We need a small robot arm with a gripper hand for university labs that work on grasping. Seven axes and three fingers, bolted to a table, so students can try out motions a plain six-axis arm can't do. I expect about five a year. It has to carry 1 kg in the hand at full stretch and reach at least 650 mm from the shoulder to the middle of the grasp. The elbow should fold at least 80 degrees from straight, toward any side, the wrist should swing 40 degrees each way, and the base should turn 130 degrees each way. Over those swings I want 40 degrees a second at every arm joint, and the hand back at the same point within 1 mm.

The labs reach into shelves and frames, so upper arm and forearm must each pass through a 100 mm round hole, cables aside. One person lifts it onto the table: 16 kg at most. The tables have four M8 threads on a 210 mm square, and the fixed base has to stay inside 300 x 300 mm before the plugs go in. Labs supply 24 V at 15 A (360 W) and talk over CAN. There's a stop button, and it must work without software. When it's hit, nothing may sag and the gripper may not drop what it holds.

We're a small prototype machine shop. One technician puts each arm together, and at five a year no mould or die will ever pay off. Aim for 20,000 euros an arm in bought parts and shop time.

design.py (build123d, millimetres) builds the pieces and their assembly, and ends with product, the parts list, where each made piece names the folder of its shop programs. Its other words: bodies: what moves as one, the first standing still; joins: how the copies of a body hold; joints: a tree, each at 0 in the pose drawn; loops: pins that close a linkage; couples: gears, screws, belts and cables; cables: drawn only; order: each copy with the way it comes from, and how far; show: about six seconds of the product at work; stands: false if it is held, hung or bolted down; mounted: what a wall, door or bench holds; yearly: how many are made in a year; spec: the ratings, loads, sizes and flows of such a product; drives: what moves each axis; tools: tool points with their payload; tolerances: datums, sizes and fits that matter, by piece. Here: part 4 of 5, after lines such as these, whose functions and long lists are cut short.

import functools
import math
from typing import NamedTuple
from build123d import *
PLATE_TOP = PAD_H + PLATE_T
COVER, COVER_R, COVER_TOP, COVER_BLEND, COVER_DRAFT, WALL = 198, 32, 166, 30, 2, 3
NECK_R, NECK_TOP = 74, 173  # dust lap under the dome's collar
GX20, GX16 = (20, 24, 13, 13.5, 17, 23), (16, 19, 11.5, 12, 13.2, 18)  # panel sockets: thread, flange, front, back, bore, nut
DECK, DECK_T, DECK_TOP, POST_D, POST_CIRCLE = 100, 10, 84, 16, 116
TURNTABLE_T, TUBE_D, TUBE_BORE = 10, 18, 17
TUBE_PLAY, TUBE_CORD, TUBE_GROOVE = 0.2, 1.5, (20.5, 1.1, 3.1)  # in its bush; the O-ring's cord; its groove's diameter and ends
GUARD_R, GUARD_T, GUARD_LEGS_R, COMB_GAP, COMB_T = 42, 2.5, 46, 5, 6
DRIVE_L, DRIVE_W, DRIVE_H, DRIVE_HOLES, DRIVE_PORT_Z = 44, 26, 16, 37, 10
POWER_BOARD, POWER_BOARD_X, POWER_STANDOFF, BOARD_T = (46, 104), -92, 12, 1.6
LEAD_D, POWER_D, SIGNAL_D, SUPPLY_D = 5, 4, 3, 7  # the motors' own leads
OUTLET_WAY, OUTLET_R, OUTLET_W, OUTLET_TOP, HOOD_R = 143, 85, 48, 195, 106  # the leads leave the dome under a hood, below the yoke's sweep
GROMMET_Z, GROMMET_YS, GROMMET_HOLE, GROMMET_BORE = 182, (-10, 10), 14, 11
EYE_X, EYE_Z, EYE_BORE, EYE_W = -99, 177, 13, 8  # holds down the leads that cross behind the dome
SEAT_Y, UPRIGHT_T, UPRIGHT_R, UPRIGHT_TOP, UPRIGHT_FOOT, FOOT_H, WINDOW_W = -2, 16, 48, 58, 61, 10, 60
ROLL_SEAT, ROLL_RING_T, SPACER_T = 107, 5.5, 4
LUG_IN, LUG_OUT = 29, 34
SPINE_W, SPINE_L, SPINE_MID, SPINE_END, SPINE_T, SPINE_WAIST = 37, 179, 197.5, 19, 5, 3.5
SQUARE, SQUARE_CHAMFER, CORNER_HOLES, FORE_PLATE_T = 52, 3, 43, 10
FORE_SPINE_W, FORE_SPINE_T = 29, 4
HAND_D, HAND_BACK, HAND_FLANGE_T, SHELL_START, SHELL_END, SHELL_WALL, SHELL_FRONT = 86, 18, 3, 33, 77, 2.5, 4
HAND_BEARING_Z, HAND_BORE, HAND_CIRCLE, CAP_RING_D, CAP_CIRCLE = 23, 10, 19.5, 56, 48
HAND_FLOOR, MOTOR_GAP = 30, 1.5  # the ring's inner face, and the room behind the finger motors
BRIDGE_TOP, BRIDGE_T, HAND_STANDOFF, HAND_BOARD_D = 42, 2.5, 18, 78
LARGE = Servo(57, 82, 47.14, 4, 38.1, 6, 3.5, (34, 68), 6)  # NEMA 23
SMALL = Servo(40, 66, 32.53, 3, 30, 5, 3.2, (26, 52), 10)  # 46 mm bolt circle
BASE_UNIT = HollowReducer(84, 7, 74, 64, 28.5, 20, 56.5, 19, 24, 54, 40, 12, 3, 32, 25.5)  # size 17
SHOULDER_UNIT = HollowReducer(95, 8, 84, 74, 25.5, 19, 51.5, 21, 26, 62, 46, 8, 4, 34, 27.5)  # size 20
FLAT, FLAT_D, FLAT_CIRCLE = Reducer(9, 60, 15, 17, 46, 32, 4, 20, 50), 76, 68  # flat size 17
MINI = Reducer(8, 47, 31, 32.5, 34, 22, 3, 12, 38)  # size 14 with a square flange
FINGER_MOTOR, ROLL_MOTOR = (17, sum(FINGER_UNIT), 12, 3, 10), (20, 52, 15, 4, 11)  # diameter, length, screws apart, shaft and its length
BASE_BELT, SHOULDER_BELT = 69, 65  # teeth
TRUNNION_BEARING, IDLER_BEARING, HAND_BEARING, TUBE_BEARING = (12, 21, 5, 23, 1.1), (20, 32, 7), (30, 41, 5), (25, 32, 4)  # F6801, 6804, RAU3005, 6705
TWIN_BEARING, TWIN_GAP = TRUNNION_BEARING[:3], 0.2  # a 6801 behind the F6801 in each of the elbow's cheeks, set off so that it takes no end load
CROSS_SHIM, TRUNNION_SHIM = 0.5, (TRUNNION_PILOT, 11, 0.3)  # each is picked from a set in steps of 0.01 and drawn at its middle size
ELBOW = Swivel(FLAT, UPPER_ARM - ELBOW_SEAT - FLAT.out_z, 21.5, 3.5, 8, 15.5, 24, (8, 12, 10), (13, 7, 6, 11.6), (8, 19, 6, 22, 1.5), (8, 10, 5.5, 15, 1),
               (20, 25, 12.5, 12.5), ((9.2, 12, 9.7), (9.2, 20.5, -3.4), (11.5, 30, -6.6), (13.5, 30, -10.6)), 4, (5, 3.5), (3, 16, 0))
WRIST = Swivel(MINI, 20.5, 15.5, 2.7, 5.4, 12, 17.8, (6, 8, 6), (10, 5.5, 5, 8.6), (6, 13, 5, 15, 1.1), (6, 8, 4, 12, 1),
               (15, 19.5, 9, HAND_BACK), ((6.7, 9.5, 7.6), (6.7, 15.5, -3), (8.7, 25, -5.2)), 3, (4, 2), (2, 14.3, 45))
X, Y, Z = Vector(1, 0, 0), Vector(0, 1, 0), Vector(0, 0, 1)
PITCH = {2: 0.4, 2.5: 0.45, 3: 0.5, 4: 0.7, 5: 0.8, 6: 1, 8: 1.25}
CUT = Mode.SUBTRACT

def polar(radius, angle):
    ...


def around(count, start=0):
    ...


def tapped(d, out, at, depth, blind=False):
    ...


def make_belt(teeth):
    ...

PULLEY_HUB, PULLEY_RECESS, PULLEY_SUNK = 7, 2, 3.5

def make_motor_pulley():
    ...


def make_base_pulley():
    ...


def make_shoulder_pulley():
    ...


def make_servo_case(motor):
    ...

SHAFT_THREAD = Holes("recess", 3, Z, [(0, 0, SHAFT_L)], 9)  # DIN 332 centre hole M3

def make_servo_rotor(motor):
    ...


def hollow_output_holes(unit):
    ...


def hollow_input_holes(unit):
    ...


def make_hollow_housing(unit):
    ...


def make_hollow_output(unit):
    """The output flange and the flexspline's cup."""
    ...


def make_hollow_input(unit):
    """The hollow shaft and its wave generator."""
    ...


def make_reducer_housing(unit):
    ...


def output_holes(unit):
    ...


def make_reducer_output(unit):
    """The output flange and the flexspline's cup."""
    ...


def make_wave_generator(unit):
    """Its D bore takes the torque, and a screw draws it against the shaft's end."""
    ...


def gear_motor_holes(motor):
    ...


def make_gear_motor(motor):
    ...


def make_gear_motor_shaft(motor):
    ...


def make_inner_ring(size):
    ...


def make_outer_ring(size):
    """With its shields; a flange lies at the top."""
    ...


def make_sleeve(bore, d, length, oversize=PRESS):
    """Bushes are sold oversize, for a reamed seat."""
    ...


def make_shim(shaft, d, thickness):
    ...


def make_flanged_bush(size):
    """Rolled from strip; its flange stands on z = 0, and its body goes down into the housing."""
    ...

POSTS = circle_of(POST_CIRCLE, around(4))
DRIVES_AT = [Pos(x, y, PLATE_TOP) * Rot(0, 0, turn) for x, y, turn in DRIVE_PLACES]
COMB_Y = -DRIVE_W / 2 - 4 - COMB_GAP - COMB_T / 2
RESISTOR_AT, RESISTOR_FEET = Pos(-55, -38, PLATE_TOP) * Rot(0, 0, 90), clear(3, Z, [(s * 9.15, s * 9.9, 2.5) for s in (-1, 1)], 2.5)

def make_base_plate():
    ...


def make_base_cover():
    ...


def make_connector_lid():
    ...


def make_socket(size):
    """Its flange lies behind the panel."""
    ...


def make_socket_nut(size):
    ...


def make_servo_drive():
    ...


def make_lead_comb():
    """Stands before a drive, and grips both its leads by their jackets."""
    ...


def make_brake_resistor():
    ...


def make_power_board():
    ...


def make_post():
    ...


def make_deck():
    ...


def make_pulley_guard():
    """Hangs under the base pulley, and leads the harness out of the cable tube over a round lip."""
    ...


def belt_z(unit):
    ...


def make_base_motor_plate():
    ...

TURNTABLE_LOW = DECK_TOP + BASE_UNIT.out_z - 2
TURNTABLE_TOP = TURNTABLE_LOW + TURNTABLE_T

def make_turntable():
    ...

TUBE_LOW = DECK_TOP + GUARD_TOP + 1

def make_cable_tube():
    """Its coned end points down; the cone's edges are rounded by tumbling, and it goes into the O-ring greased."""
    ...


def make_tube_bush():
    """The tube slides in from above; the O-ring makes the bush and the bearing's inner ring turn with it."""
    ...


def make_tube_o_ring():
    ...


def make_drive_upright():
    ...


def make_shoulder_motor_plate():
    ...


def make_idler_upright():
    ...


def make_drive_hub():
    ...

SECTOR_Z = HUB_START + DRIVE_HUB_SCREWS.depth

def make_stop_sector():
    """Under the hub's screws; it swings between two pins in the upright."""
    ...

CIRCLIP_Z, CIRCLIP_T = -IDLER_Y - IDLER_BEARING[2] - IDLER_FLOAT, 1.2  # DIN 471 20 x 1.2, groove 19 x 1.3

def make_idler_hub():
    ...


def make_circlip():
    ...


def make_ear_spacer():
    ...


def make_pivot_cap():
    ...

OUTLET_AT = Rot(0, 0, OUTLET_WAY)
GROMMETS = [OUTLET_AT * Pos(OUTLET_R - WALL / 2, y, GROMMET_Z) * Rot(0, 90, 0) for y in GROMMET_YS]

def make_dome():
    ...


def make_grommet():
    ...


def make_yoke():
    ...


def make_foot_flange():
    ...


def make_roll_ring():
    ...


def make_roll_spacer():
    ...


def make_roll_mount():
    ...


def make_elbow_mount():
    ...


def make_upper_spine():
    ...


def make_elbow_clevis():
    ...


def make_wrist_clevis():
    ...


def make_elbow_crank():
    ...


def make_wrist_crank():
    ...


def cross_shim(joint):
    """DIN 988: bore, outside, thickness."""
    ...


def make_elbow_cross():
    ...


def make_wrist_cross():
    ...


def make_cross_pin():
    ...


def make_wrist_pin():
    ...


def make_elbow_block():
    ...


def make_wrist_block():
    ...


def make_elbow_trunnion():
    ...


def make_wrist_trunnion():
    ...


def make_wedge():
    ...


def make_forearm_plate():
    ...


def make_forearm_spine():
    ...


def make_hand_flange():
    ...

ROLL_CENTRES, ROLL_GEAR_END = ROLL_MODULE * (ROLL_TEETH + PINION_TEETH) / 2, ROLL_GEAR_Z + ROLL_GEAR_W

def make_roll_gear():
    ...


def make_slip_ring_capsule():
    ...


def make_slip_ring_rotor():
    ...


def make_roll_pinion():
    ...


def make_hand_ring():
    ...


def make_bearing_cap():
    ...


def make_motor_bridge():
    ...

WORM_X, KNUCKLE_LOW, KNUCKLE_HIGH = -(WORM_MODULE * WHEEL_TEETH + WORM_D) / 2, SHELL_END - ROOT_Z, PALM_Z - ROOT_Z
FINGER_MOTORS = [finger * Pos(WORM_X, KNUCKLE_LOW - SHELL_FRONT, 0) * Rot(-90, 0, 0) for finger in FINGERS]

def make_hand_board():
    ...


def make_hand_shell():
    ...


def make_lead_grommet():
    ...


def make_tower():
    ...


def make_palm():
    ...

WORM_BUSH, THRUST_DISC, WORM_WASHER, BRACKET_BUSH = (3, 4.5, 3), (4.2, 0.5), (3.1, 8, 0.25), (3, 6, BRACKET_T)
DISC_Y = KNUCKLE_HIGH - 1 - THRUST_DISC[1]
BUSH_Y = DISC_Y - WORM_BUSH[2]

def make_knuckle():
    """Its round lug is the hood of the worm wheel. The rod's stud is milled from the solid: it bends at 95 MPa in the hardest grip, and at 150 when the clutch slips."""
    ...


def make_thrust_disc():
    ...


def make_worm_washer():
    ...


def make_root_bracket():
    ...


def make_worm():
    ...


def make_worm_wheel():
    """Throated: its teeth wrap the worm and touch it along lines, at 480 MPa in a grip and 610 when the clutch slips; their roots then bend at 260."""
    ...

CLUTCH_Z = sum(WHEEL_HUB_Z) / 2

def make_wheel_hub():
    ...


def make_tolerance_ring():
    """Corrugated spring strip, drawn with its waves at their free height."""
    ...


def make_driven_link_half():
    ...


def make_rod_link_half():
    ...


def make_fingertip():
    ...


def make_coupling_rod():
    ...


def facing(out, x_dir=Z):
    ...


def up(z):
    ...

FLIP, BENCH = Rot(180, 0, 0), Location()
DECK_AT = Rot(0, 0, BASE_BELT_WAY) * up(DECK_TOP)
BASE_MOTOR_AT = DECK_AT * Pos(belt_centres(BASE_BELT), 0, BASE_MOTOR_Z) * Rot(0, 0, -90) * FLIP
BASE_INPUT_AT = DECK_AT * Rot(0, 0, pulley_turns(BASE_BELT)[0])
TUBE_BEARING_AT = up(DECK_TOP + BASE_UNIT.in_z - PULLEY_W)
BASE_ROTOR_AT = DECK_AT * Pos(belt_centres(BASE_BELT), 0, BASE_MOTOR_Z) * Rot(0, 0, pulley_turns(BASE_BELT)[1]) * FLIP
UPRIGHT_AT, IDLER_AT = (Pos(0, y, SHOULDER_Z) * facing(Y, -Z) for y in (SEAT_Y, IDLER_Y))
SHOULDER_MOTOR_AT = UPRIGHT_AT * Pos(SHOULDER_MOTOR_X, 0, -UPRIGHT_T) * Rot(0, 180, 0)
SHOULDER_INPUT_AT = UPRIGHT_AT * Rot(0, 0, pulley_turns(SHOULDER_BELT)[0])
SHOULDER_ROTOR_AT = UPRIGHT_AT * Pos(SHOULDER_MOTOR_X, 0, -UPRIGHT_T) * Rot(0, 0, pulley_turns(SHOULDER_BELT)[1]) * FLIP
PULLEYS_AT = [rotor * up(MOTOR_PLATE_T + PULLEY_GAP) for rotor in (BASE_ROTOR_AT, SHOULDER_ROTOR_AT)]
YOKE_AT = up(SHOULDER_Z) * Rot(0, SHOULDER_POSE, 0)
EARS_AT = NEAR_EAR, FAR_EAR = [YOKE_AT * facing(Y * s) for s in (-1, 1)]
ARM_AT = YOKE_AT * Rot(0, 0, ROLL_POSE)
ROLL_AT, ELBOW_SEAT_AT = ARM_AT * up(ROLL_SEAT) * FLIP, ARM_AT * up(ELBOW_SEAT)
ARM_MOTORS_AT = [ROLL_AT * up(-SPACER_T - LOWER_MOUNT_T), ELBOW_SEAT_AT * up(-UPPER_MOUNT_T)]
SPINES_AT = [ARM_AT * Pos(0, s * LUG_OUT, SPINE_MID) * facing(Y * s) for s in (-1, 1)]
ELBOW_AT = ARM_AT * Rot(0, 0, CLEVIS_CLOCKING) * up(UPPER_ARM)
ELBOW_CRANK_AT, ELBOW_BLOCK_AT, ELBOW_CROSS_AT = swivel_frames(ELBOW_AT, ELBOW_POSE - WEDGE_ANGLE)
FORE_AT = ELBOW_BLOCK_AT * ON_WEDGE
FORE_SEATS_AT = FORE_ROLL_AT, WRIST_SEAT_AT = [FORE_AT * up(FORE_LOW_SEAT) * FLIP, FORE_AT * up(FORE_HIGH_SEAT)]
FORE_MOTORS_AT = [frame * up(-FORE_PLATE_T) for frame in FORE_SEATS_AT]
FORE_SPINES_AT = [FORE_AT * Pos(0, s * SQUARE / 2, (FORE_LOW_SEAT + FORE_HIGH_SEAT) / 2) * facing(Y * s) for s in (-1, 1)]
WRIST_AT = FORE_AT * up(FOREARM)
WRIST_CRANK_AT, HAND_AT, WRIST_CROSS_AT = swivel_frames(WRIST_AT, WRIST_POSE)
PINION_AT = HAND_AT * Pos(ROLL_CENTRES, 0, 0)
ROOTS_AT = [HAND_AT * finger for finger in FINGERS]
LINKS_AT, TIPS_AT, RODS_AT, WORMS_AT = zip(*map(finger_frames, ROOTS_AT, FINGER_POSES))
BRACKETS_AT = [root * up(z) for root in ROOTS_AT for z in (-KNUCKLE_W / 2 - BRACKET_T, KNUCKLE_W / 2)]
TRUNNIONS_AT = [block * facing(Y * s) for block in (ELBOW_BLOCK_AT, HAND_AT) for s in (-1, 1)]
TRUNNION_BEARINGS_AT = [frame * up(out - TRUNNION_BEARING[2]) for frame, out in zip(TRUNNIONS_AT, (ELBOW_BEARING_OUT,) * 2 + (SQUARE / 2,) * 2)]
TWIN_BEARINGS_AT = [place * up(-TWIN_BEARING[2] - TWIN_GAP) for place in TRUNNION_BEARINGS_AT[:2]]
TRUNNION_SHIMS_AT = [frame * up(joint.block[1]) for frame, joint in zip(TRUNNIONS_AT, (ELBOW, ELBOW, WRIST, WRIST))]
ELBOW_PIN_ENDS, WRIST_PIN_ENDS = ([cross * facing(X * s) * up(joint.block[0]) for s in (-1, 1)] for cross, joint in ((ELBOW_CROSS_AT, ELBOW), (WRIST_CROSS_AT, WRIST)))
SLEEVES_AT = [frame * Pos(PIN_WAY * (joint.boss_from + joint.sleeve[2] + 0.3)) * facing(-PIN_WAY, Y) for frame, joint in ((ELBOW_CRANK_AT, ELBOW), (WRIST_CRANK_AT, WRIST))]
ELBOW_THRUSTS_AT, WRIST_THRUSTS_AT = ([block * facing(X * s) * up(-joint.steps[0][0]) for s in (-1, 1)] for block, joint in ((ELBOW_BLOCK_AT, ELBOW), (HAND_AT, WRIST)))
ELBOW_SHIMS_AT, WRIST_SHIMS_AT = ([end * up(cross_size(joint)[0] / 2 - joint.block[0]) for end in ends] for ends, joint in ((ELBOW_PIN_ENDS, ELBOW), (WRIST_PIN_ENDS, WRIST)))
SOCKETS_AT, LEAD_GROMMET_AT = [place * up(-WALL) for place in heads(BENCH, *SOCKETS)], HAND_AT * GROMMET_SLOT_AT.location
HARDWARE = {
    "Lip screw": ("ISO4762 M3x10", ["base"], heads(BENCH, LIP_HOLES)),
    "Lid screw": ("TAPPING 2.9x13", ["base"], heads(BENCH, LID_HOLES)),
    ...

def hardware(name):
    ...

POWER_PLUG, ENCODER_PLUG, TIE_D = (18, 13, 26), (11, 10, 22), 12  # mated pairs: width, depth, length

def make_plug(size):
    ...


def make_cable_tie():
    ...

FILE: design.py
def make_spine_tie(width, thickness, lead, flat):
    """Drawn tight round a spine plate and the leads that lie on it"""
    with BuildPart() as tie:
        with BuildSketch():
            half = [(width / 2, 0), (width / 2, thickness), (flat, thickness + lead - 0.2)]
            inside = Polygon(*half, *[(-x, y) for x, y in reversed(half)], align=None)
            offset(amount=1)
            with Locations((0, thickness + lead + 1.8)):
                Rectangle(4.5, 3)
            add(inside, mode=CUT)
        extrude(amount=1.5, both=True)
    return tie.part


SPINE_TIE_Z, FORE_TIES_Z = 150, (85, 190)  # strain relief
SPINE_FACE, FORE_SPINE_FACE = LUG_OUT + SPINE_WAIST, SQUARE / 2 + FORE_SPINE_T
GRIPPER_PLUG_AT = ARM_AT * Pos(10, SPINE_FACE + 6, 240) * Rot(0, 0, 180)
TIES_AT = [FORE_AT * Pos(-45, 0, 27), ARM_AT * Pos(-76, 0, 87) * Rot(0, 20, 0)]
# In the order of the leads: forearm roll, wrist, arm roll, elbow, and in the turret the shoulder.
POWER_PLUGS_AT = [ARM_AT * Pos(-26, -55, 241) * Rot(0, -35, 0), ARM_AT * Pos(-63, 0, 286) * Rot(0, -15, 0), Pos(-33, -87, 219) * Rot(0, 0, 35), Pos(-72, -90, 224) * Rot(0, 0, 35),
                  Pos(42, 12, 156) * FLIP]
ENCODER_PLUGS_AT = [ARM_AT * Pos(-57, 16, 226), ARM_AT * Pos(-66, -20, 349), Pos(-62, -92, 198) * Rot(0, 0, 35), Pos(-60, -66, 330) * Rot(0, 0, 35), Pos(37, 47, 153) * FLIP]


if __name__ == "__main__":
    drive, comb, post, grommet = make_servo_drive(), make_lead_comb(), make_post(), make_grommet()
    pulley, spacer, cap, spine = make_motor_pulley(), make_ear_spacer(), make_pivot_cap(), make_upper_spine()
    fore_plate, fore_spine, elbow_trunnion, wrist_trunnion = make_forearm_plate(), make_forearm_spine(), make_elbow_trunnion(), make_wrist_trunnion()
    knuckle, bracket, worm, wheel = make_knuckle(), make_root_bracket(), make_worm(), make_worm_wheel()
    driven_half, rod_half, tip, rod = make_driven_link_half(), make_rod_link_half(), make_fingertip(), make_coupling_rod()
    assembly = Compound(children=[
        BENCH * make_base_plate(),  # Base plate-1
        BENCH * make_base_cover(),  # Base cover-1
        BENCH * make_connector_lid(),  # Connector lid-1
        SOCKETS_AT[0] * make_socket(GX20),  # Supply socket-1
        SOCKETS_AT[1] * make_socket(GX16),  # Bus socket-1
        SOCKETS_AT[2] * make_socket(GX16),  # Stop socket-1
        SOCKETS_AT[0] * up(WALL) * make_socket_nut(GX20),  # Supply socket nut-1
        *[place * up(WALL) * make_socket_nut(GX16) for place in SOCKETS_AT[1:]],  # Socket nut
        *[place * drive for place in DRIVES_AT],  # Servo drive
        Pos(POWER_BOARD_X, 0, PLATE_TOP + POWER_STANDOFF) * make_power_board(),  # Power board-1
        *[place * comb for place in DRIVES_AT[1:]],  # Lead comb
        RESISTOR_AT * make_brake_resistor(),  # Brake resistor-1
        *[Pos(x, y, PLATE_TOP) * post for x, y, _ in POSTS],  # Post
        DECK_AT * make_deck(),  # Deck-1
        DECK_AT * make_base_motor_plate(),  # Base motor plate-1
        DECK_AT * make_pulley_guard(),  # Pulley guard-1
        DECK_AT * make_hollow_housing(BASE_UNIT),  # Base reducer housing-1
        up(DECK_TOP) * make_hollow_output(BASE_UNIT),  # Base reducer output-1
        BASE_INPUT_AT * make_hollow_input(BASE_UNIT),  # Base reducer input-1
        BASE_INPUT_AT * up(BASE_UNIT.in_z) * make_base_pulley(),  # Base pulley-1
        DECK_AT * up(belt_z(BASE_UNIT)) * make_belt(BASE_BELT),  # Base belt-1
        *[place * pulley for place in PULLEYS_AT],  # Motor pulley
        *[place * make_servo_case(SMALL) for place in (BASE_MOTOR_AT, *FORE_MOTORS_AT)],  # Small motor
        *[place * make_servo_rotor(SMALL) for place in (BASE_ROTOR_AT, *FORE_MOTORS_AT)],  # Small rotor
        *[place * make_servo_case(LARGE) for place in (SHOULDER_MOTOR_AT, *ARM_MOTORS_AT)],  # Large motor
        *[place * make_servo_rotor(LARGE) for place in (SHOULDER_ROTOR_AT, *ARM_MOTORS_AT)],  # Large rotor
        up(TURNTABLE_LOW) * make_turntable(),  # Turntable-1
        up(TUBE_LOW) * make_cable_tube(),  # Cable tube-1
        TUBE_BEARING_AT * make_outer_ring(TUBE_BEARING),  # Tube outer ring-1
        TUBE_BEARING_AT * make_inner_ring(TUBE_BEARING),  # Tube inner ring-1
        TUBE_BEARING_AT * make_tube_bush(),  # Tube bush-1
        TUBE_BEARING_AT * up(sum(TUBE_GROOVE[1:]) / 2) * make_tube_o_ring(),  # Tube O-ring-1
        UPRIGHT_AT * make_drive_upright(),  # Drive upright-1
        UPRIGHT_AT * make_shoulder_motor_plate(),  # Shoulder motor plate-1
        UPRIGHT_AT * make_hollow_housing(SHOULDER_UNIT),  # Shoulder reducer housing-1
        FAR_EAR * up(SEAT_Y) * make_hollow_output(SHOULDER_UNIT),  # Shoulder reducer output-1
        SHOULDER_INPUT_AT * make_hollow_input(SHOULDER_UNIT),  # Shoulder reducer input-1
        SHOULDER_INPUT_AT * up(SHOULDER_UNIT.in_z) * make_shoulder_pulley(),  # Shoulder pulley-1
        UPRIGHT_AT * up(belt_z(SHOULDER_UNIT)) * make_belt(SHOULDER_BELT),  # Shoulder belt-1
        IDLER_AT * make_idler_upright(),  # Idler upright-1
        IDLER_AT * make_outer_ring(IDLER_BEARING),  # Idler outer ring-1
        IDLER_AT * make_inner_ring(IDLER_BEARING),  # Idler inner ring-1
        BENCH * make_dome(),  # Dome-1
        *[place * grommet for place in GROMMETS],  # Grommet
        FAR_EAR * make_drive_hub(),  # Drive hub-1
        FAR_EAR * up(SECTOR_Z) * make_stop_sector(),  # Stop sector-1
        NEAR_EAR * make_idler_hub(),  # Idler hub-1
        NEAR_EAR * up(CIRCLIP_Z) * make_circlip(),  # Circlip-1
        *[place * spacer for place in EARS_AT],  # Ear spacer
        *[place * cap for place in EARS_AT],  # Pivot cap
        YOKE_AT * make_yoke(),  # Yoke-1
        YOKE_AT * make_foot_flange(),  # Foot flange-1
        ROLL_AT * make_roll_ring(),  # Roll ring-1
        ROLL_AT * make_roll_spacer(),  # Roll spacer-1
        ROLL_AT * up(-SPACER_T) * make_roll_mount(),  # Roll mount-1
        ELBOW_SEAT_AT * make_elbow_mount(),  # Elbow mount-1
        *[place * make_reducer_housing(FLAT) for place in (ROLL_AT, ELBOW_SEAT_AT)],  # Flat reducer housing
        *[place * make_reducer_output(FLAT) for place in (YOKE_AT * up(ROLL_SEAT) * FLIP, ELBOW_CRANK_AT * up(-ELBOW.drop - FLAT.out_z))],  # Flat reducer output
        *[place * make_wave_generator(FLAT) for place in (ROLL_AT, ELBOW_SEAT_AT)],  # Flat wave generator
        *[place * spine for place in SPINES_AT],  # Upper spine
        ELBOW_AT * make_elbow_clevis(),  # Elbow clevis-1
        ELBOW_CRANK_AT * make_elbow_crank(),  # Elbow crank-1
        SLEEVES_AT[0] * make_sleeve(*ELBOW.sleeve, oversize=0),  # Needle bearing-1
        ELBOW_CROSS_AT * make_elbow_cross(),  # Elbow cross-1
        ELBOW_CROSS_AT * facing(X) * make_cross_pin(),  # Cross pin-1
        ELBOW_BLOCK_AT * make_elbow_block(),  # Elbow block-1
        *[place * make_flanged_bush(ELBOW.thrust) for place in ELBOW_THRUSTS_AT],  # Elbow thrust bush
        *[place * make_shim(*cross_shim(ELBOW)) for place in ELBOW_SHIMS_AT],  # Elbow shim
        *[place * up(-ELBOW.bearing[2]) * make_outer_ring(ELBOW.bearing) for place in ELBOW_PIN_ENDS],  # Elbow pin outer ring
        *[place * up(-ELBOW.bearing[2]) * make_inner_ring(ELBOW.bearing) for place in ELBOW_PIN_ENDS],  # Elbow pin inner ring
        *[place * make_outer_ring(TRUNNION_BEARING) for place in TRUNNION_BEARINGS_AT],  # Trunnion outer ring
        *[place * make_inner_ring(TRUNNION_BEARING) for place in TRUNNION_BEARINGS_AT],  # Trunnion inner ring
        *[place * make_outer_ring(TWIN_BEARING) for place in TWIN_BEARINGS_AT],  # Twin outer ring
        *[place * make_inner_ring(TWIN_BEARING) for place in TWIN_BEARINGS_AT],  # Twin inner ring
        *[place * make_shim(*TRUNNION_SHIM) for place in TRUNNION_SHIMS_AT],  # Trunnion shim
        *[place * elbow_trunnion for place in TRUNNIONS_AT[:2]],  # Elbow trunnion
        ELBOW_BLOCK_AT * make_wedge(),  # Wedge-1
        *[place * make_reducer_housing(MINI) for place in FORE_SEATS_AT],  # Mini reducer housing
        *[place * make_reducer_output(MINI) for place in (FORE_ROLL_AT, WRIST_CRANK_AT * up(-WRIST.drop - MINI.out_z))],  # Mini reducer output
        *[place * make_wave_generator(MINI) for place in FORE_SEATS_AT],  # Mini wave generator
        *[place * fore_plate for place in FORE_SEATS_AT],  # Forearm plate
        *[place * fore_spine for place in FORE_SPINES_AT],  # Forearm spine
        WRIST_AT * make_wrist_clevis(),  # Wrist clevis-1
        WRIST_CRANK_AT * make_wrist_crank(),  # Wrist crank-1
        SLEEVES_AT[1] * make_sleeve(*WRIST.sleeve),  # Wrist bush-1
        WRIST_CROSS_AT * make_wrist_cross(),  # Wrist cross-1
        WRIST_CROSS_AT * facing(X) * make_wrist_pin(),  # Wrist pin-1
        HAND_AT * make_wrist_block(),  # Wrist block-1
        *[place * make_flanged_bush(WRIST.thrust) for place in WRIST_THRUSTS_AT],  # Wrist thrust bush
        *[place * make_shim(*cross_shim(WRIST)) for place in WRIST_SHIMS_AT],  # Wrist shim
        *[place * up(-WRIST.bearing[2]) * make_outer_ring(WRIST.bearing) for place in WRIST_PIN_ENDS],  # Wrist pin outer ring
        *[place * up(-WRIST.bearing[2]) * make_inner_ring(WRIST.bearing) for place in WRIST_PIN_ENDS],  # Wrist pin inner ring
        *[place * wrist_trunnion for place in TRUNNIONS_AT[2:]],  # Wrist trunnion
        HAND_AT * make_hand_flange(),  # Hand flange-1
        HAND_AT * make_roll_gear(),  # Roll gear-1
        HAND_AT * make_slip_ring_capsule(),  # Slip ring capsule-1
        HAND_AT * make_slip_ring_rotor(),  # Slip ring rotor-1
        HAND_AT * up(HAND_BEARING_Z) * make_inner_ring(HAND_BEARING),  # Hand inner ring-1
        HAND_AT * up(HAND_BEARING_Z) * make_outer_ring(HAND_BEARING),  # Hand outer ring-1
        HAND_AT * make_hand_ring(),  # Hand ring-1
        HAND_AT * make_bearing_cap(),  # Bearing cap-1
        HAND_AT * make_motor_bridge(),  # Motor bridge-1
        HAND_AT * Pos(ROLL_CENTRES, 0, BRIDGE_TOP) * FLIP * make_gear_motor(ROLL_MOTOR),  # Roll motor-1
        PINION_AT * up(BRIDGE_TOP) * FLIP * make_gear_motor_shaft(ROLL_MOTOR),  # Roll motor shaft-1
        PINION_AT * make_roll_pinion(),  # Roll pinion-1
        HAND_AT * up(HAND_FLOOR + HAND_STANDOFF) * make_hand_board(),  # Hand board-1
        HAND_AT * make_hand_shell(),  # Hand shell-1
        HAND_AT * make_tower(),  # Tower-1
        LEAD_GROMMET_AT * make_lead_grommet(),  # Lead grommet-1
        HAND_AT * make_palm(),  # Palm-1
        *[HAND_AT * place * make_gear_motor(FINGER_MOTOR) for place in FINGER_MOTORS],  # Finger motor
        *[place * up(KNUCKLE_LOW - SHELL_FRONT) * make_gear_motor_shaft(FINGER_MOTOR) for place in WORMS_AT],  # Finger motor shaft
        *[place * worm for place in WORMS_AT],  # Worm
        *[place * up(BUSH_Y) * make_sleeve(*WORM_BUSH) for place in WORMS_AT],  # Worm bush
        *[place * up(DISC_Y) * make_thrust_disc() for place in WORMS_AT],  # Thrust disc
        *[place * up(KNUCKLE_LOW) * make_worm_washer() for place in WORMS_AT],  # Worm washer
        *[place * knuckle for place in ROOTS_AT],  # Knuckle
        *[place * bracket for place in BRACKETS_AT],  # Root bracket
        *[place * make_sleeve(*BRACKET_BUSH) for place in BRACKETS_AT],  # Root bush
        *[place * wheel for place in LINKS_AT],  # Worm wheel
        *[place * make_wheel_hub() for place in LINKS_AT],  # Wheel hub
        *[place * up(CLUTCH_Z) * make_tolerance_ring() for place in LINKS_AT],  # Tolerance ring
        *[place * driven_half for place in LINKS_AT],  # Driven link half
        *[place * rod_half for place in LINKS_AT],  # Rod link half
        *[place * tip for place in TIPS_AT],  # Fingertip
        *[place * rod for place in RODS_AT],  # Coupling rod
        *[place * make_plug(POWER_PLUG) for place in POWER_PLUGS_AT],  # Power plug
        *[place * make_plug(ENCODER_PLUG) for place in ENCODER_PLUGS_AT],  # Encoder plug
        GRIPPER_PLUG_AT * make_plug(ENCODER_PLUG),  # Gripper plug-1
        *[place * make_cable_tie() for place in TIES_AT],  # Cable tie
        ARM_AT * Pos(0, LUG_OUT, SPINE_TIE_Z) * make_spine_tie(SPINE_W, SPINE_WAIST, POWER_D, 5),  # Upper spine tie-1
        *[FORE_AT * Pos(0, SQUARE / 2, z) * make_spine_tie(FORE_SPINE_W, FORE_SPINE_T, SIGNAL_D, 1.5) for z in FORE_TIES_Z],  # Forearm spine tie
        *hardware("Lip screw"),  # Lip screw
        *hardware("Lid screw"),  # Lid screw
        *hardware("Drive screw"),  # Drive screw
        *hardware("Power standoff"),  # Power standoff
        *hardware("Power board screw"),  # Power board screw
        *hardware("Comb screw"),  # Comb screw
        *hardware("Resistor screw"),  # Resistor screw
        *hardware("Post foot screw"),  # Post foot screw
        *hardware("Post head screw"),  # Post head screw
        *hardware("Base reducer screw"),  # Base reducer screw
        *hardware("Base motor screw"),  # Base motor screw
        *hardware("Base tension washer"),  # Base tension washer
        *hardware("Base tension screw"),  # Base tension screw
        *hardware("Base pulley screw"),  # Base pulley screw
        *hardware("Guard screw"),  # Guard screw
        *hardware("Deck stop pin"),  # Deck stop pin
        *hardware("Turntable stop pin"),  # Turntable stop pin
        *hardware("Upright dowel"),  # Upright dowel
        *hardware("Shoulder stop pin"),  # Shoulder stop pin
        *hardware("Pulley set screw"),  # Pulley set screw
        *hardware("Turntable screw"),  # Turntable screw
        *hardware("Idler screw"),  # Idler screw
        *hardware("Upright screw"),  # Upright screw
        *hardware("Shoulder reducer screw"),  # Shoulder reducer screw
        *hardware("Shoulder motor screw"),  # Shoulder motor screw
        *hardware("Shoulder tension washer"),  # Shoulder tension washer
        *hardware("Shoulder tension screw"),  # Shoulder tension screw
        *hardware("Shoulder pulley screw"),  # Shoulder pulley screw
        *hardware("Dome screw"),  # Dome screw
        *hardware("Hub screw"),  # Hub screw
        *hardware("Ear screw"),  # Ear screw
        *hardware("Ear dowel"),  # Ear dowel
        *hardware("Cap screw"),  # Cap screw
        *hardware("Foot screw"),  # Foot screw
        *hardware("Roll output screw"),  # Roll output screw
        *hardware("Roll ring screw"),  # Roll ring screw
        *hardware("Arm motor screw"),  # Arm motor screw
        *hardware("Generator screw"),  # Generator screw
        *hardware("Spine screw"),  # Spine screw
        *hardware("Spine dowel"),  # Spine dowel
        *hardware("Clevis screw"),  # Clevis screw
        *hardware("Elbow crank screw"),  # Elbow crank screw
        *hardware("Pin washer"),  # Pin washer
        *hardware("Pin screw"),  # Pin screw
        *hardware("Elbow trunnion screw"),  # Elbow trunnion screw
        *hardware("Wedge screw"),  # Wedge screw
        *hardware("Wedge dowel"),  # Wedge dowel
        *hardware("Forearm output screw"),  # Forearm output screw
        *hardware("Forearm bolt"),  # Forearm bolt
        *hardware("Forearm nut"),  # Forearm nut
        *hardware("Wrist bolt"),  # Wrist bolt
        *hardware("Forearm motor screw"),  # Forearm motor screw
        *hardware("Forearm spine screw"),  # Forearm spine screw
        *hardware("Wrist crank screw"),  # Wrist crank screw
        *hardware("Wrist pin washer"),  # Wrist pin washer
        *hardware("Wrist pin screw"),  # Wrist pin screw
        *hardware("Wrist trunnion screw"),  # Wrist trunnion screw
        *hardware("Hand dowel"),  # Hand dowel
        *hardware("Roll stop screw"),  # Roll stop screw
        *hardware("Hand screw"),  # Hand screw
        *hardware("Bearing cap screw"),  # Bearing cap screw
        *hardware("Bridge screw"),  # Bridge screw
        *hardware("Roll motor screw"),  # Roll motor screw
        *hardware("Pinion set screw"),  # Pinion set screw
        *hardware("Hand standoff"),  # Hand standoff
        *hardware("Hand board screw"),  # Hand board screw
        *hardware("Shell screw"),  # Shell screw
        *hardware("Finger motor screw"),  # Finger motor screw
        *hardware("Worm set screw"),  # Worm set screw
        *hardware("Knuckle screw"),  # Knuckle screw
        *hardware("Tower screw"),  # Tower screw
        *hardware("Palm screw"),  # Palm screw
        *hardware("Palm end screw"),  # Palm end screw
        *hardware("Bracket screw"),  # Bracket screw
        *hardware("Root pin"),  # Root pin
        *hardware("Wheel dowel"),  # Wheel dowel
        *hardware("Middle pin"),  # Middle pin
        *hardware("Link screw"),  # Link screw
        *hardware("Tip pin"),  # Tip pin
    ])


# ---------------------------------------------------------------- the product
def point(frame, *p):
    return list((frame * Pos(*p or (0, 0, 0))).position)


def way(frame, direction=Z):
    return list((frame * Pos(direction)).position - frame.position)


def named(piece, *numbers):
    return [f"{piece}-{k}" for k in numbers or (1,)]


def every(piece, count=0):
    return named(piece, *range(1, (count or len(HARDWARE[piece][2])) + 1))


def made(name, material, finish):
    return {name: {"folder": name.lower().replace(" ", "_"), "material": material, "finish": finish}}


def bought(name, what, finish, grams, material="steel", holes=None):
    threads = [{"male": False, "d": h.d, "pitch": PITCH[h.d], "from": list(p), "to": list(Vector(p) - h.out * h.depth)} for h in holes or [] for p in h.at]
    return {name: {"bought": what, "material": material, "finish": finish, "grams": grams, **({"threads": threads} if threads else {})}}


def rings(name, what, outer, inner):
    return bought(f"{name} outer ring", what, "bright steel", outer, "bearing steel") | bought(f"{name} inner ring", what, "bright steel", inner, "bearing steel")


BLACK_SCREWS = ("Spine screw", "Forearm spine screw", "Forearm bolt", "Palm screw", "Clevis screw", "Elbow crank screw")


def standard_part(name):
    what = HARDWARE[name][0]
    d, length = (*map(float, what.split()[-1].lstrip("M").split("x")), 0)[:2]
    entry = {"bought": what, "finish": "blackened steel" if name in BLACK_SCREWS else "stainless steel"}
    thread = lambda male, start, end: {"male": male, "d": d, "pitch": PITCH[d], "from": [0, 0, start], "to": [0, 0, end]}
    if "DIN7991" in what:
        entry |= {"material": "steel", "grams": 1.1, "threads": [thread(True, -d / 2, -length)]}
    if "class 12.9" in what:
        entry |= {"material": "alloy steel", "finish": "zinc steel", "grams": 4.3, "threads": [thread(True, 0, -length)]}
    if "hardened" in what:
        entry |= {"material": "steel", "finish": "bright steel", "grams": round(7.85e-3 * math.pi * d ** 2 / 4 * length, 1)}
    if "standoff" in what:
        entry |= {"material": "brass", "finish": "brass", "grams": round(0.3 + 0.14 * length, 1), "threads": [thread(True, 0, -6), thread(False, length, length - 5)]}
    if "washer" in what:
        entry |= {"bought": "plain washer 4.3 x 11 x 1", "material": "stainless steel", "grams": 0.6}
    return entry


AL, HARD_AL, WHITE, CHAMPAGNE, BLUE, GOLD = "aluminium 6061-T6", "aluminium 7075-T6", "#f1f1e6 paint", *(f"{colour} anodised aluminium" for colour in ("#b5ab92", "#174f8f", "#c9952c"))
BASE_REDUCER = "sealed strain wave reducer with hollow shaft and output bearing, size 17, 100 to 1, 24 N m"
SHOULDER_REDUCER = "sealed strain wave reducer with hollow shaft and output bearing, size 20, 100 to 1, 40 N m"
FLAT_REDUCER = "strain wave reducer, flat unit 17 with crossed roller bearing, 100 to 1, 16 N m"
MINI_REDUCER = "strain wave reducer, square flange unit 14 with output bearing, 100 to 1, 7.8 N m"
LARGE_MOTOR = "brushless servo motor NEMA 23, 24 V 100 W, 0.32 N m, 3000 rpm, multi-turn absolute encoder and 0.4 N m spring brake"
SMALL_MOTOR = "brushless servo motor 40 mm, 24 V 50 W, 0.16 N m, 3000 rpm, multi-turn absolute encoder"
FINGER_GEAR_MOTOR = "coreless motor 17 mm with steel spur gearhead and encoder, 24 V 2 W, 50 to 1, 0.09 N m at 140 rpm, 0.15 N m peak, 260 rpm free"
ROLL_GEAR_MOTOR = "planetary gear motor 20 mm, 24 V 6 W, 159 to 1, 0.8 N m, 45 rpm, encoder"
CAPSULE = "capsule slip ring 12.5 mm, 6 gold circuits of 2 A"

PIECES = {}
for material, finish, names in (
        (AL, "#85868a anodised aluminium", ["Base plate"]),
        ("PA12", WHITE, ["Base cover", "Connector lid", "Dome"]),
        (AL, "aluminium", ["Post", "Deck", "Base motor plate", "Base pulley", "Shoulder pulley", "Turntable", "Drive upright", "Idler upright", "Shoulder motor plate", "Drive hub",
                           "Ear spacer", "Pivot cap", "Roll ring", "Hand ring", "Bearing cap", "Motor bridge", "Palm", "Fingertip", "Tube bush"]),
        ("PA12", "white plastic", ["Pulley guard", "Lead comb"]),
        ("structural steel S355", "#8b8d91 paint", ["Yoke"]),
        ("structural steel S355", "zinc steel", ["Stop sector"]),
        (AL, "#c4b27c anodised aluminium", ["Foot flange"]),
        (AL, CHAMPAGNE, ["Roll mount", "Elbow mount", "Upper spine", "Elbow clevis", "Forearm plate", "Forearm spine", "Wrist clevis", "Hand flange"]),
        (HARD_AL, CHAMPAGNE, ["Elbow block", "Wrist block"]),
        (HARD_AL, "#8b8d91 anodised aluminium", ["Wedge"]),
        (AL, "black anodised aluminium", ["Roll spacer"]),
        ("stainless steel 303", "stainless steel", ["Idler hub", "Elbow trunnion", "Wrist trunnion"]),
        ("stainless steel 304", "stainless steel", ["Coupling rod", "Cable tube"]),
        ("alloy steel 42CrMo4", "bright steel", ["Elbow crank", "Wrist crank", "Elbow cross", "Wrist cross", "Cross pin", "Wrist pin", "Roll gear", "Roll pinion", "Worm", "Wheel hub"]),
        ("bronze CuAl10Ni5Fe4", "bronze", ["Worm wheel"]),
        (AL, BLUE, ["Hand shell", "Tower", "Root bracket"]),
        (HARD_AL, BLUE, ["Knuckle"]),
        (AL, GOLD, ["Driven link half", "Rod link half"]),
        ("FR4", "green plastic", ["Power board", "Hand board"])):
    for name in names:
        PIECES |= made(name, material, finish)

for entry in (
        bought("Supply socket", "GX20 panel socket, 4 pins of 10 A", "nickel", 19, "zinc"), bought("Supply socket nut", "GX20 panel nut M20 x 1", "nickel", 2.4, "brass"),
        bought("Bus socket", "GX16 panel socket, 3 pins of 7 A", "nickel", 12, "zinc"), bought("Stop socket", "GX16 panel socket, 6 pins of 4 A", "nickel", 12, "zinc"),
        bought("Socket nut", "GX16 panel nut M16 x 1", "nickel", 1.4, "brass"),
        bought("Servo drive", "servo drive 24 V, 6 A, 15 A peak, CANopen, encoder input, safe torque off with dynamic braking, brake output with its own supply pin", "black plastic", 40, "aluminium"),
        bought("Brake resistor", "aluminium-housed resistor 10 ohms, 25 W", GOLD, 14, "aluminium"),
        bought("Base reducer housing", BASE_REDUCER, "grey steel", 680), bought("Base reducer output", BASE_REDUCER, "bright steel", 200, holes=[hollow_output_holes(BASE_UNIT)]),
        bought("Base reducer input", BASE_REDUCER, "bright steel", 120, holes=[hollow_input_holes(BASE_UNIT)]),
        bought("Shoulder reducer housing", SHOULDER_REDUCER, "grey steel", 938), bought("Shoulder reducer output", SHOULDER_REDUCER, "bright steel", 276, holes=[hollow_output_holes(SHOULDER_UNIT)]),
        bought("Shoulder reducer input", SHOULDER_REDUCER, "bright steel", 120, holes=[hollow_input_holes(SHOULDER_UNIT)]),
        bought("Flat reducer housing", FLAT_REDUCER, "bright steel", 210), bought("Flat reducer output", FLAT_REDUCER, "bright steel", 85, holes=[output_holes(FLAT)]), bought("Flat wave generator", FLAT_REDUCER, "bright steel", 35),
        bought("Mini reducer housing", MINI_REDUCER, "grey steel", 170), bought("Mini reducer output", MINI_REDUCER, "bright steel", 60, holes=[output_holes(MINI)]), bought("Mini wave generator", MINI_REDUCER, "bright steel", 25),
        bought("Large motor", LARGE_MOTOR, "black paint", 480), bought("Large rotor", LARGE_MOTOR, "bright steel", 120, holes=[SHAFT_THREAD]),
        bought("Small motor", SMALL_MOTOR, "black paint", 240), bought("Small rotor", SMALL_MOTOR, "bright steel", 60, holes=[SHAFT_THREAD]),
        bought("Roll motor", ROLL_GEAR_MOTOR, "bright steel", 62, holes=[gear_motor_holes(ROLL_MOTOR)]), bought("Roll motor shaft", ROLL_GEAR_MOTOR, "bright steel", 2),
        bought("Finger motor", FINGER_GEAR_MOTOR, "bright steel", 31, holes=[gear_motor_holes(FINGER_MOTOR)]), bought("Finger motor shaft", FINGER_GEAR_MOTOR, "bright steel", 1),
        bought("Motor pulley", "timing pulley HTD 5M, 16 teeth, 9 mm belt, bore 8", "aluminium", 16, "aluminium", [tapped(4, X, [(8, 0, PULLEY_HUB / 2)], 4)]),
        bought("Base belt", "timing belt HTD 5M, 9 wide, endless, 345 long, 69 teeth", "black rubber", 11, "rubber"),
        bought("Shoulder belt", "timing belt HTD 5M, 9 wide, endless, 325 long, 65 teeth", "black rubber", 10, "rubber"),
        rings("Idler", "ball bearing 6804-2RS, 20 x 32 x 7", 12, 6), rings("Trunnion", "flanged ball bearing F6801ZZ, 12 x 21 x 5", 5, 2),
        rings("Elbow pin", "flanged ball bearing F698ZZ, 8 x 19 x 6", 6, 2), rings("Wrist pin", "flanged ball bearing F686ZZ, 6 x 13 x 5", 2, 1),
        rings("Hand", "thin crossed roller bearing 30 x 41 x 5, 2.1 kN static", 13, 7),
        rings("Twin", "ball bearing 6801ZZ, 12 x 21 x 5", 4, 2), rings("Tube", "ball bearing 6705ZZ, 25 x 32 x 4", 4, 3),
        bought("Elbow shim", "shim ring 8 x 14 x 0.5, DIN 988, picked from 0.44 to 0.72", "bright steel", 0.4, "spring steel"),
        bought("Wrist shim", "shim ring 6 x 12 x 0.5, DIN 988, picked from 0.44 to 0.72", "bright steel", 0.3, "spring steel"),
        bought("Trunnion shim", "shim ring 8 x 11 x 0.3, picked from 0.2 to 0.4", "bright steel", 0.1, "spring steel"),
        bought("Needle bearing", "drawn cup needle bearing HK0810, 8 x 12 x 10", "bright steel", 3, "bearing steel"),
        bought("Wrist bush", "wrapped composite bush 6 x 8 x 6", "bronze", 1, "bronze"), bought("Worm bush", "wrapped composite bush 3 x 4.5 x 3", "bronze", 0.2, "bronze"),
        bought("Elbow thrust bush", "flanged composite bush 8 x 10 x 5.5, flange 15", "tin-plated steel", 1.9), bought("Wrist thrust bush", "flanged composite bush 6 x 8 x 4, flange 12", "tin-plated steel", 1.1),
        bought("Thrust disc", "hardened and ground shim disc 4.2 x 0.5", "bright steel", 0.06, "bearing steel"),
        bought("Worm washer", "bronze shim washer 3.1 x 8 x 0.25", "bronze", 0.1, "bronze"),
        bought("Tolerance ring", "tolerance ring 13 x 4 for an 11.5 groove, as a torque limiter of 2 to 2.6 N m", "bright steel", 0.3, "spring steel"),
        bought("Root bush", "sintered bronze bush 3 x 6 x 3", "bronze", 0.4, "bronze"),
        bought("Slip ring capsule", CAPSULE, "black plastic", 4, "PA6"), bought("Slip ring rotor", CAPSULE, "black plastic", 1.5, "PA6"),
        bought("Lead grommet", "push-in oblong rubber grommet for a 7.5 x 3 slot", "black rubber", 0.06, "rubber"),
        bought("Circlip", "shaft circlip DIN 471 20 x 1.2", "blackened steel", 1.3, "spring steel"),
        bought("Grommet", "rubber grommet 11 x 14 x 3", "black rubber", 0.6, "rubber"),
        bought("Power plug", "keyed wire-to-wire plug and receptacle, 6 pins, 9 A", "#efe9d2 plastic", 6, "PA6"),
        bought("Encoder plug", "keyed wire-to-wire plug and receptacle, 6 signal pins", "#efe9d2 plastic", 3, "PA6"),
        bought("Gripper plug", "keyed wire-to-wire plug and receptacle, 6 pins, 3 A", "#efe9d2 plastic", 3, "PA6"),
        bought("Cable tie", "nylon cable tie 100 x 3", "white plastic", 0.3, "PA6"),
        bought("Upper spine tie", "nylon cable tie 100 x 3", "black plastic", 0.3, "PA6"), bought("Forearm spine tie", "nylon cable tie 100 x 3", "black plastic", 0.3, "PA6"),
        ):
    PIECES |= entry
for name in ("Base belt", "Shoulder belt", "Cable tie", "Upper spine tie", "Forearm spine tie", "Tolerance ring"):
    PIECES[name]["flexible"] = True
for name, size in (("Supply socket", GX20), ("Bus socket", GX16), ("Stop socket", GX16), ("Supply socket nut", GX20), ("Socket nut", GX16)):
    male = name.endswith("socket")
    PIECES[name]["threads"] = [{"male": male, "d": size[0], "pitch": 1, "from": [0, 0, 0], "to": [0, 0, size[2] if male else 2]}]
PIECES["Tube O-ring"] = {"bought": f"ORING {TUBE_D}x{TUBE_CORD}"}
PIECES |= {name: standard_part(name) for name in HARDWARE}

BODIES = {
    "base": ["Base plate-1"],
    "base rotor": ["Small rotor-1", "Motor pulley-1"],
    "base input": ["Base reducer input-1", "Base pulley-1", "Tube outer ring-1"],
    "turret": ["Base reducer output-1", "Turntable-1", "Cable tube-1", "Drive upright-1", "Idler upright-1", "Idler outer ring-1", "Shoulder motor plate-1", "Shoulder reducer housing-1",
               "Large motor-1", "Shoulder belt-1", "Dome-1", *every("Grommet", 2), "Tube inner ring-1", "Tube bush-1", "Tube O-ring-1"],
    "shoulder rotor": ["Large rotor-1", "Motor pulley-2"],
    "shoulder input": ["Shoulder reducer input-1", "Shoulder pulley-1"],
    "yoke": ["Yoke-1", "Shoulder reducer output-1", "Drive hub-1", "Stop sector-1", "Idler hub-1", "Idler inner ring-1", "Circlip-1", *every("Ear spacer", 2), *every("Pivot cap", 2), "Foot flange-1", "Flat reducer output-1"],
    "upper arm": ["Roll mount-1", "Roll spacer-1", "Roll ring-1", "Elbow mount-1", "Elbow clevis-1", *every("Upper spine", 2), *every("Flat reducer housing", 2), *named("Large motor", 2, 3),
                  *named("Trunnion outer ring", 1, 2), *every("Twin outer ring", 2)],
    "arm roll rotor": ["Large rotor-2", "Flat wave generator-1"],
    "elbow rotor": ["Large rotor-3", "Flat wave generator-2"],
    "elbow crank": ["Elbow crank-1", "Flat reducer output-2", "Needle bearing-1"],
    "elbow cross": ["Elbow cross-1", "Cross pin-1", *every("Elbow pin inner ring", 2), *every("Elbow shim", 2)],
    "elbow block": ["Elbow block-1", "Wedge-1", "Mini reducer output-1", *every("Elbow thrust bush", 2), *every("Elbow pin outer ring", 2), *every("Elbow trunnion", 2), *named("Trunnion inner ring", 1, 2),
                    *every("Twin inner ring", 2), *named("Trunnion shim", 1, 2)],
    "forearm": [*every("Forearm plate", 2), *every("Forearm spine", 2), *every("Mini reducer housing", 2), *named("Small motor", 2, 3), "Wrist clevis-1", *named("Trunnion outer ring", 3, 4)],
    "forearm roll rotor": ["Small rotor-2", "Mini wave generator-1"],
    "wrist rotor": ["Small rotor-3", "Mini wave generator-2"],
    "wrist crank": ["Wrist crank-1", "Mini reducer output-2", "Wrist bush-1"],
    "wrist cross": ["Wrist cross-1", "Wrist pin-1", *every("Wrist pin inner ring", 2), *every("Wrist shim", 2)],
    "wrist block": ["Wrist block-1", "Hand flange-1", "Roll gear-1", "Slip ring capsule-1", "Hand inner ring-1", *every("Wrist thrust bush", 2),
                    *every("Wrist pin outer ring", 2), *every("Wrist trunnion", 2), *named("Trunnion inner ring", 3, 4), *named("Trunnion shim", 3, 4)],
    "hand": ["Hand ring-1", "Hand outer ring-1", "Bearing cap-1", "Motor bridge-1", "Roll motor-1", "Hand board-1", "Hand shell-1", "Tower-1", "Palm-1", *every("Finger motor", 3), *every("Knuckle", 3),
             *every("Worm bush", 3), *every("Thrust disc", 3), *every("Worm washer", 3), *every("Root bracket", 6), *every("Root bush", 6), "Lead grommet-1", "Slip ring rotor-1"],
    "hand pinion": ["Roll pinion-1", "Roll motor shaft-1"],
}
for k in (1, 2, 3):
    BODIES |= {f"worm {k}": [f"Worm-{k}", f"Finger motor shaft-{k}"], f"link {k}": [f"Driven link half-{k}", f"Rod link half-{k}", f"Worm wheel-{k}", f"Wheel hub-{k}", f"Tolerance ring-{k}"],
               f"tip {k}": [f"Fingertip-{k}"], f"rod {k}": [f"Coupling rod-{k}"]}
for name, (_, bodies, places) in HARDWARE.items():
    for k, copy in enumerate(every(name)):
        BODIES[bodies[k * len(bodies) // len(places)]].append(copy)
BODIES["forearm"] += ["Cable tie-1", *every("Forearm spine tie", 2)]
BODIES["upper arm"] += ["Cable tie-2", "Upper spine tie-1", "Gripper plug-1", *named("Power plug", 1, 2), *named("Encoder plug", 1, 2)]
BODIES["yoke"] += ["Encoder plug-4"]
BODIES["turret"] += [*named("Power plug", 3, 4, 5), *named("Encoder plug", 3, 5)]


def cable(d, *runs, finish="black rubber"):
    """A run is a body, a frame and points in it; three more numbers give the heading, which otherwise follows the neighbours."""
    stations = [(body, Vector(point(frame, *p[:3])), p[3:] and Vector(way(frame, Vector(*p[3:])))) for body, frame, *points in runs for p in points]
    through = []
    for k, (body, here, heading) in enumerate(stations):
        chords = [here - stations[k - 1][1]] * (k > 0) + [other - here for _, other, _ in stations[k + 1:k + 2]]
        heading = (heading or sum((c / c.length ** 2 for c in chords), Vector())).normalized()
        through.append([body, list(here), [round(v, 4) for v in heading]])
    return {"d": d, "finish": finish, "through": through}


UP, DOWN, ACROSS = (0, 0, 1), (0, 0, -1), (0, 1, 0)
TIE_PLACES = [(2.6, -2.6), (2.6, 2.6), (-2.6, 2.6), (-2.6, -2.6)]
SPINE_PLACES = [(-3.5, POWER_D), (-7, SIGNAL_D), (3.5, POWER_D), (7, SIGNAL_D), (0, SIGNAL_D)]
GROMMET_PLACES = [polar(3.4, a) for a in around(5)]
TUBE_PLACES = [polar(6, a) for a in around(8, -135)] + [polar(2, a) for a in around(3, -60)]  # the leads fill 46% of the tube
COIL_R, COIL_TURN = 17, 330  # where each lead's slack coil starts, and how far round it goes at least


def tied(body, tie, place):
    return body, TIES_AT[tie], (*TIE_PLACES[place], 0, *DOWN)


def plug_end(body, size, k, end):
    return body, (POWER_PLUGS_AT if size is POWER_PLUG else ENCODER_PLUGS_AT)[k], (0, 0, end * size[2] / 2, *DOWN)


def down_the_tube(place):
    x, y = TUBE_PLACES[place]
    return "turret", BENCH, (x, y, TURNTABLE_TOP + 3, *DOWN), (x, y, TUBE_LOW + 1, *DOWN)


def into_dome(grommet, place):
    (u, v), y = GROMMET_PLACES[place], GROMMET_YS[grommet]
    return ("turret", OUTLET_AT, *[(r, y + v, GROMMET_Z + u, -1, 0, 0) for r in (OUTLET_R + 3, NECK_R - 1)],
            *[(55 + u, y + v, z, *DOWN) for z in (164, 152)], (28, y / 2 + v, 130 - u, -1, 0, 0))


def slack_coil(place, end, heading, level):
    """From the guard's lip in a loose flat coil, which winds up and down as the base turns, into a straight run toward end."""
    side = Vector(*end[:2]) - heading * Vector(*end[:2]).dot(heading)
    hand = math.copysign(1, side.cross(heading).Z)
    start = math.degrees(math.atan2(*TUBE_PLACES[place][::-1])) + 45 * hand
    turn = (hand * (math.degrees(math.atan2(side.Y, side.X)) - start) - COIL_TURN) % 360 + COIL_TURN
    count = math.ceil(turn / 90)
    first, *rest = [(*polar(COIL_R + (side.length - COIL_R) * k / count, start + hand * turn * k / count), PLATE_TOP + level) for k in range(count + 1)]
    return "base", BENCH, (*first, *polar(hand, start + 90), 0), *rest


def at_drive(k, port):
    """A drive's motor socket (port 1) or encoder socket (port -1)."""
    return "base", DRIVES_AT[k], (7 * port, -DRIVE_W / 2 - 4, DRIVE_PORT_Z, *ACROSS)


def to_drive(place, k, port):
    """Down the tube, round its coil and through the comb; power leads lie low and encoder leads high."""
    comb = (7 * port, COMB_Y - COMB_T / 2, DRIVE_PORT_Z)
    level = (2.5 if port > 0 else 11.5) + 4.2 * (k % 2)
    return down_the_tube(place), slack_coil(place, point(DRIVES_AT[k], *comb), Vector(way(DRIVES_AT[k], Y)), level), ("base", DRIVES_AT[k], (*comb, *ACROSS)), at_drive(k, port)


def behind_the_arm(place):
    """Under the tie on the far spine plate, and in a loop that is long enough for the shoulder's and the arm roll's swing."""
    (x, d), (u, v) = SPINE_PLACES[place], GROMMET_PLACES[place]
    return (("upper arm", ARM_AT, (x, SPINE_FACE + d / 2, SPINE_TIE_Z + 3, *DOWN), (x, SPINE_FACE + d / 2, SPINE_TIE_Z - 3, *DOWN)), ("yoke", YOKE_AT, (1.2 * x - 50, 92, 104)),
            ("turret", OUTLET_AT * Pos(0, GROMMET_YS[0]), (184 - u, v - 19, 262, *DOWN), (162 - u, v - 12, 190 + u), (HOOD_R + 6, v, GROMMET_Z - 2 + u)), into_dome(0, place))


def round_the_dome(place):
    u, v = GROMMET_PLACES[place]
    return (("turret", BENCH, (EYE_X + v, -38, EYE_Z + 2 + u), *[(EYE_X + v, y, EYE_Z + u, *ACROSS) for y in (-EYE_W, EYE_W)]),
            ("turret", OUTLET_AT, (OUTLET_R + 19 - v, GROMMET_YS[1] + 16, GROMMET_Z - 1 + u, 0, -1, 0)), into_dome(1, place))


# The white ties only bundle the leads, and the plug pairs hang free in them. Below each tie the leads bow out: beside the elbow for its swing,
# and in front of the yoke's ear for the swing of shoulder and arm roll
MOTOR_LEADS = [
    cable(LEAD_D, ("forearm", FORE_AT, (-27, 0, 90, -1, 0, -2), (-38, -2, 60)), tied("forearm", 0, 0), ("upper arm", ARM_AT, (-51, 12, 329), (-44, -45, 287)), plug_end("upper arm", POWER_PLUG, 0, 1)),
    cable(LEAD_D, ("forearm", FORE_AT, (-29, 0, 119, -1, 0, -1.5), (-39, 3, 88)), tied("forearm", 0, 1), ("upper arm", ARM_AT, (-55, 41, 339), (-61, 62, 311)), plug_end("upper arm", ENCODER_PLUG, 0, 1)),
    cable(LEAD_D, ("forearm", FORE_AT, (-28, 0, 153, -1, 0, 0), (-43, -4, 137, *DOWN), (-45, -4, 88)), tied("forearm", 0, 3), plug_end("upper arm", ENCODER_PLUG, 1, 1)),
    cable(LEAD_D, ("forearm", FORE_AT, (-26, 0, 182, -1, 0, 0.4), (-48, 1, 167, -0.1, 0, -1), (-49, 2, 88)), tied("forearm", 0, 2), ("upper arm", ARM_AT, (-60, 47, 353)), plug_end("upper arm", POWER_PLUG, 1, 1)),
    cable(LEAD_D, ("upper arm", ARM_AT, (-32, 0, 143, -1, 0, -1.5), (-53, -2, 116)), tied("upper arm", 1, 0),
          ("turret", BENCH, (-51, -68, 317, 1, -4, 0), (-8, -130, 307, 3, -2, -7), (-17, -105, 260, -5, 6, -1)), plug_end("turret", POWER_PLUG, 2, 1)),
    cable(LEAD_D, ("upper arm", ARM_AT, (-33, 0, 185, -1, 0, -0.5), (-51, 3, 155)), tied("upper arm", 1, 1),
          ("turret", BENCH, (-56, -61, 314, 3, -7, -2), (-22, -130, 286, 1, -2, -8), (-38, -120, 249, -4, 5, -4)), plug_end("turret", ENCODER_PLUG, 2, 1)),
    cable(LEAD_D, ("upper arm", ARM_AT, (-33, 0, 210, -1, 0, -1), (-55, -4, 160)), tied("upper arm", 1, 2),
          ("turret", BENCH, (-72, -48, 333, -2, -7, -3), (-26, -129, 316, 1, -4, -7), (-55, -113, 267, -5, 6, -1)), plug_end("turret", POWER_PLUG, 3, 1)),
    cable(LEAD_D, ("upper arm", ARM_AT, (-33, 0, 252, -1, 0, 0.3), (-55, 0, 238, -0.2, 0, -1), (-65, -2, 135)), tied("upper arm", 1, 3), plug_end("yoke", ENCODER_PLUG, 3, 1))]
EXTENSION_LEADS = [
    cable(POWER_D, plug_end("upper arm", POWER_PLUG, 0, -1), ("upper arm", ARM_AT, (-22, -50, 205), (-48, -22, 188), (-62, 8, 186), (-34, 42, 190), (-9, 46, 176)), *behind_the_arm(0), *to_drive(3, 3, 1)),
    cable(SIGNAL_D, plug_end("upper arm", ENCODER_PLUG, 0, -1), ("upper arm", ARM_AT, (-50, 32, 198), (-32, 64, 204), (-13, 56, 182)), *behind_the_arm(1), *to_drive(9, 3, -1)),
    cable(POWER_D, plug_end("upper arm", POWER_PLUG, 1, -1), ("upper arm", ARM_AT, (-42, 32, 245), (-14, 70, 222), (2, 52, 182)), *behind_the_arm(2), *to_drive(4, 4, 1)),
    cable(SIGNAL_D, plug_end("upper arm", ENCODER_PLUG, 1, -1), ("upper arm", ARM_AT, (-52, 16, 312), (-30, 52, 272), (-4, 78, 228), (7, 56, 184)), *behind_the_arm(3), *to_drive(5, 4, -1)),
    cable(POWER_D, plug_end("turret", POWER_PLUG, 2, -1), ("turret", BENCH, (-50, -84, 180), (-80, -66, 176)), *round_the_dome(2), *to_drive(1, 1, 1)),
    cable(SIGNAL_D, plug_end("turret", ENCODER_PLUG, 2, -1), ("turret", BENCH, (-76, -80, 171)), *round_the_dome(3), *to_drive(0, 1, -1)),
    cable(POWER_D, plug_end("turret", POWER_PLUG, 3, -1), ("turret", BENCH, (-86, -74, 186)), *round_the_dome(1), *to_drive(2, 2, 1)),
    cable(SIGNAL_D, plug_end("yoke", ENCODER_PLUG, 3, -1), ("turret", BENCH, (-48, -82, 290, 2, -3, -2), (-33, -118, 252, -1, -1, -8), (-54, -97, 217, -3, 7, -3)),
          *round_the_dome(0), *to_drive(8, 2, -1))]
BOARD_TOP, HAND_BOARD_TOP = PLATE_TOP + POWER_STANDOFF + BOARD_T, HAND_FLOOR + HAND_STANDOFF + BOARD_T
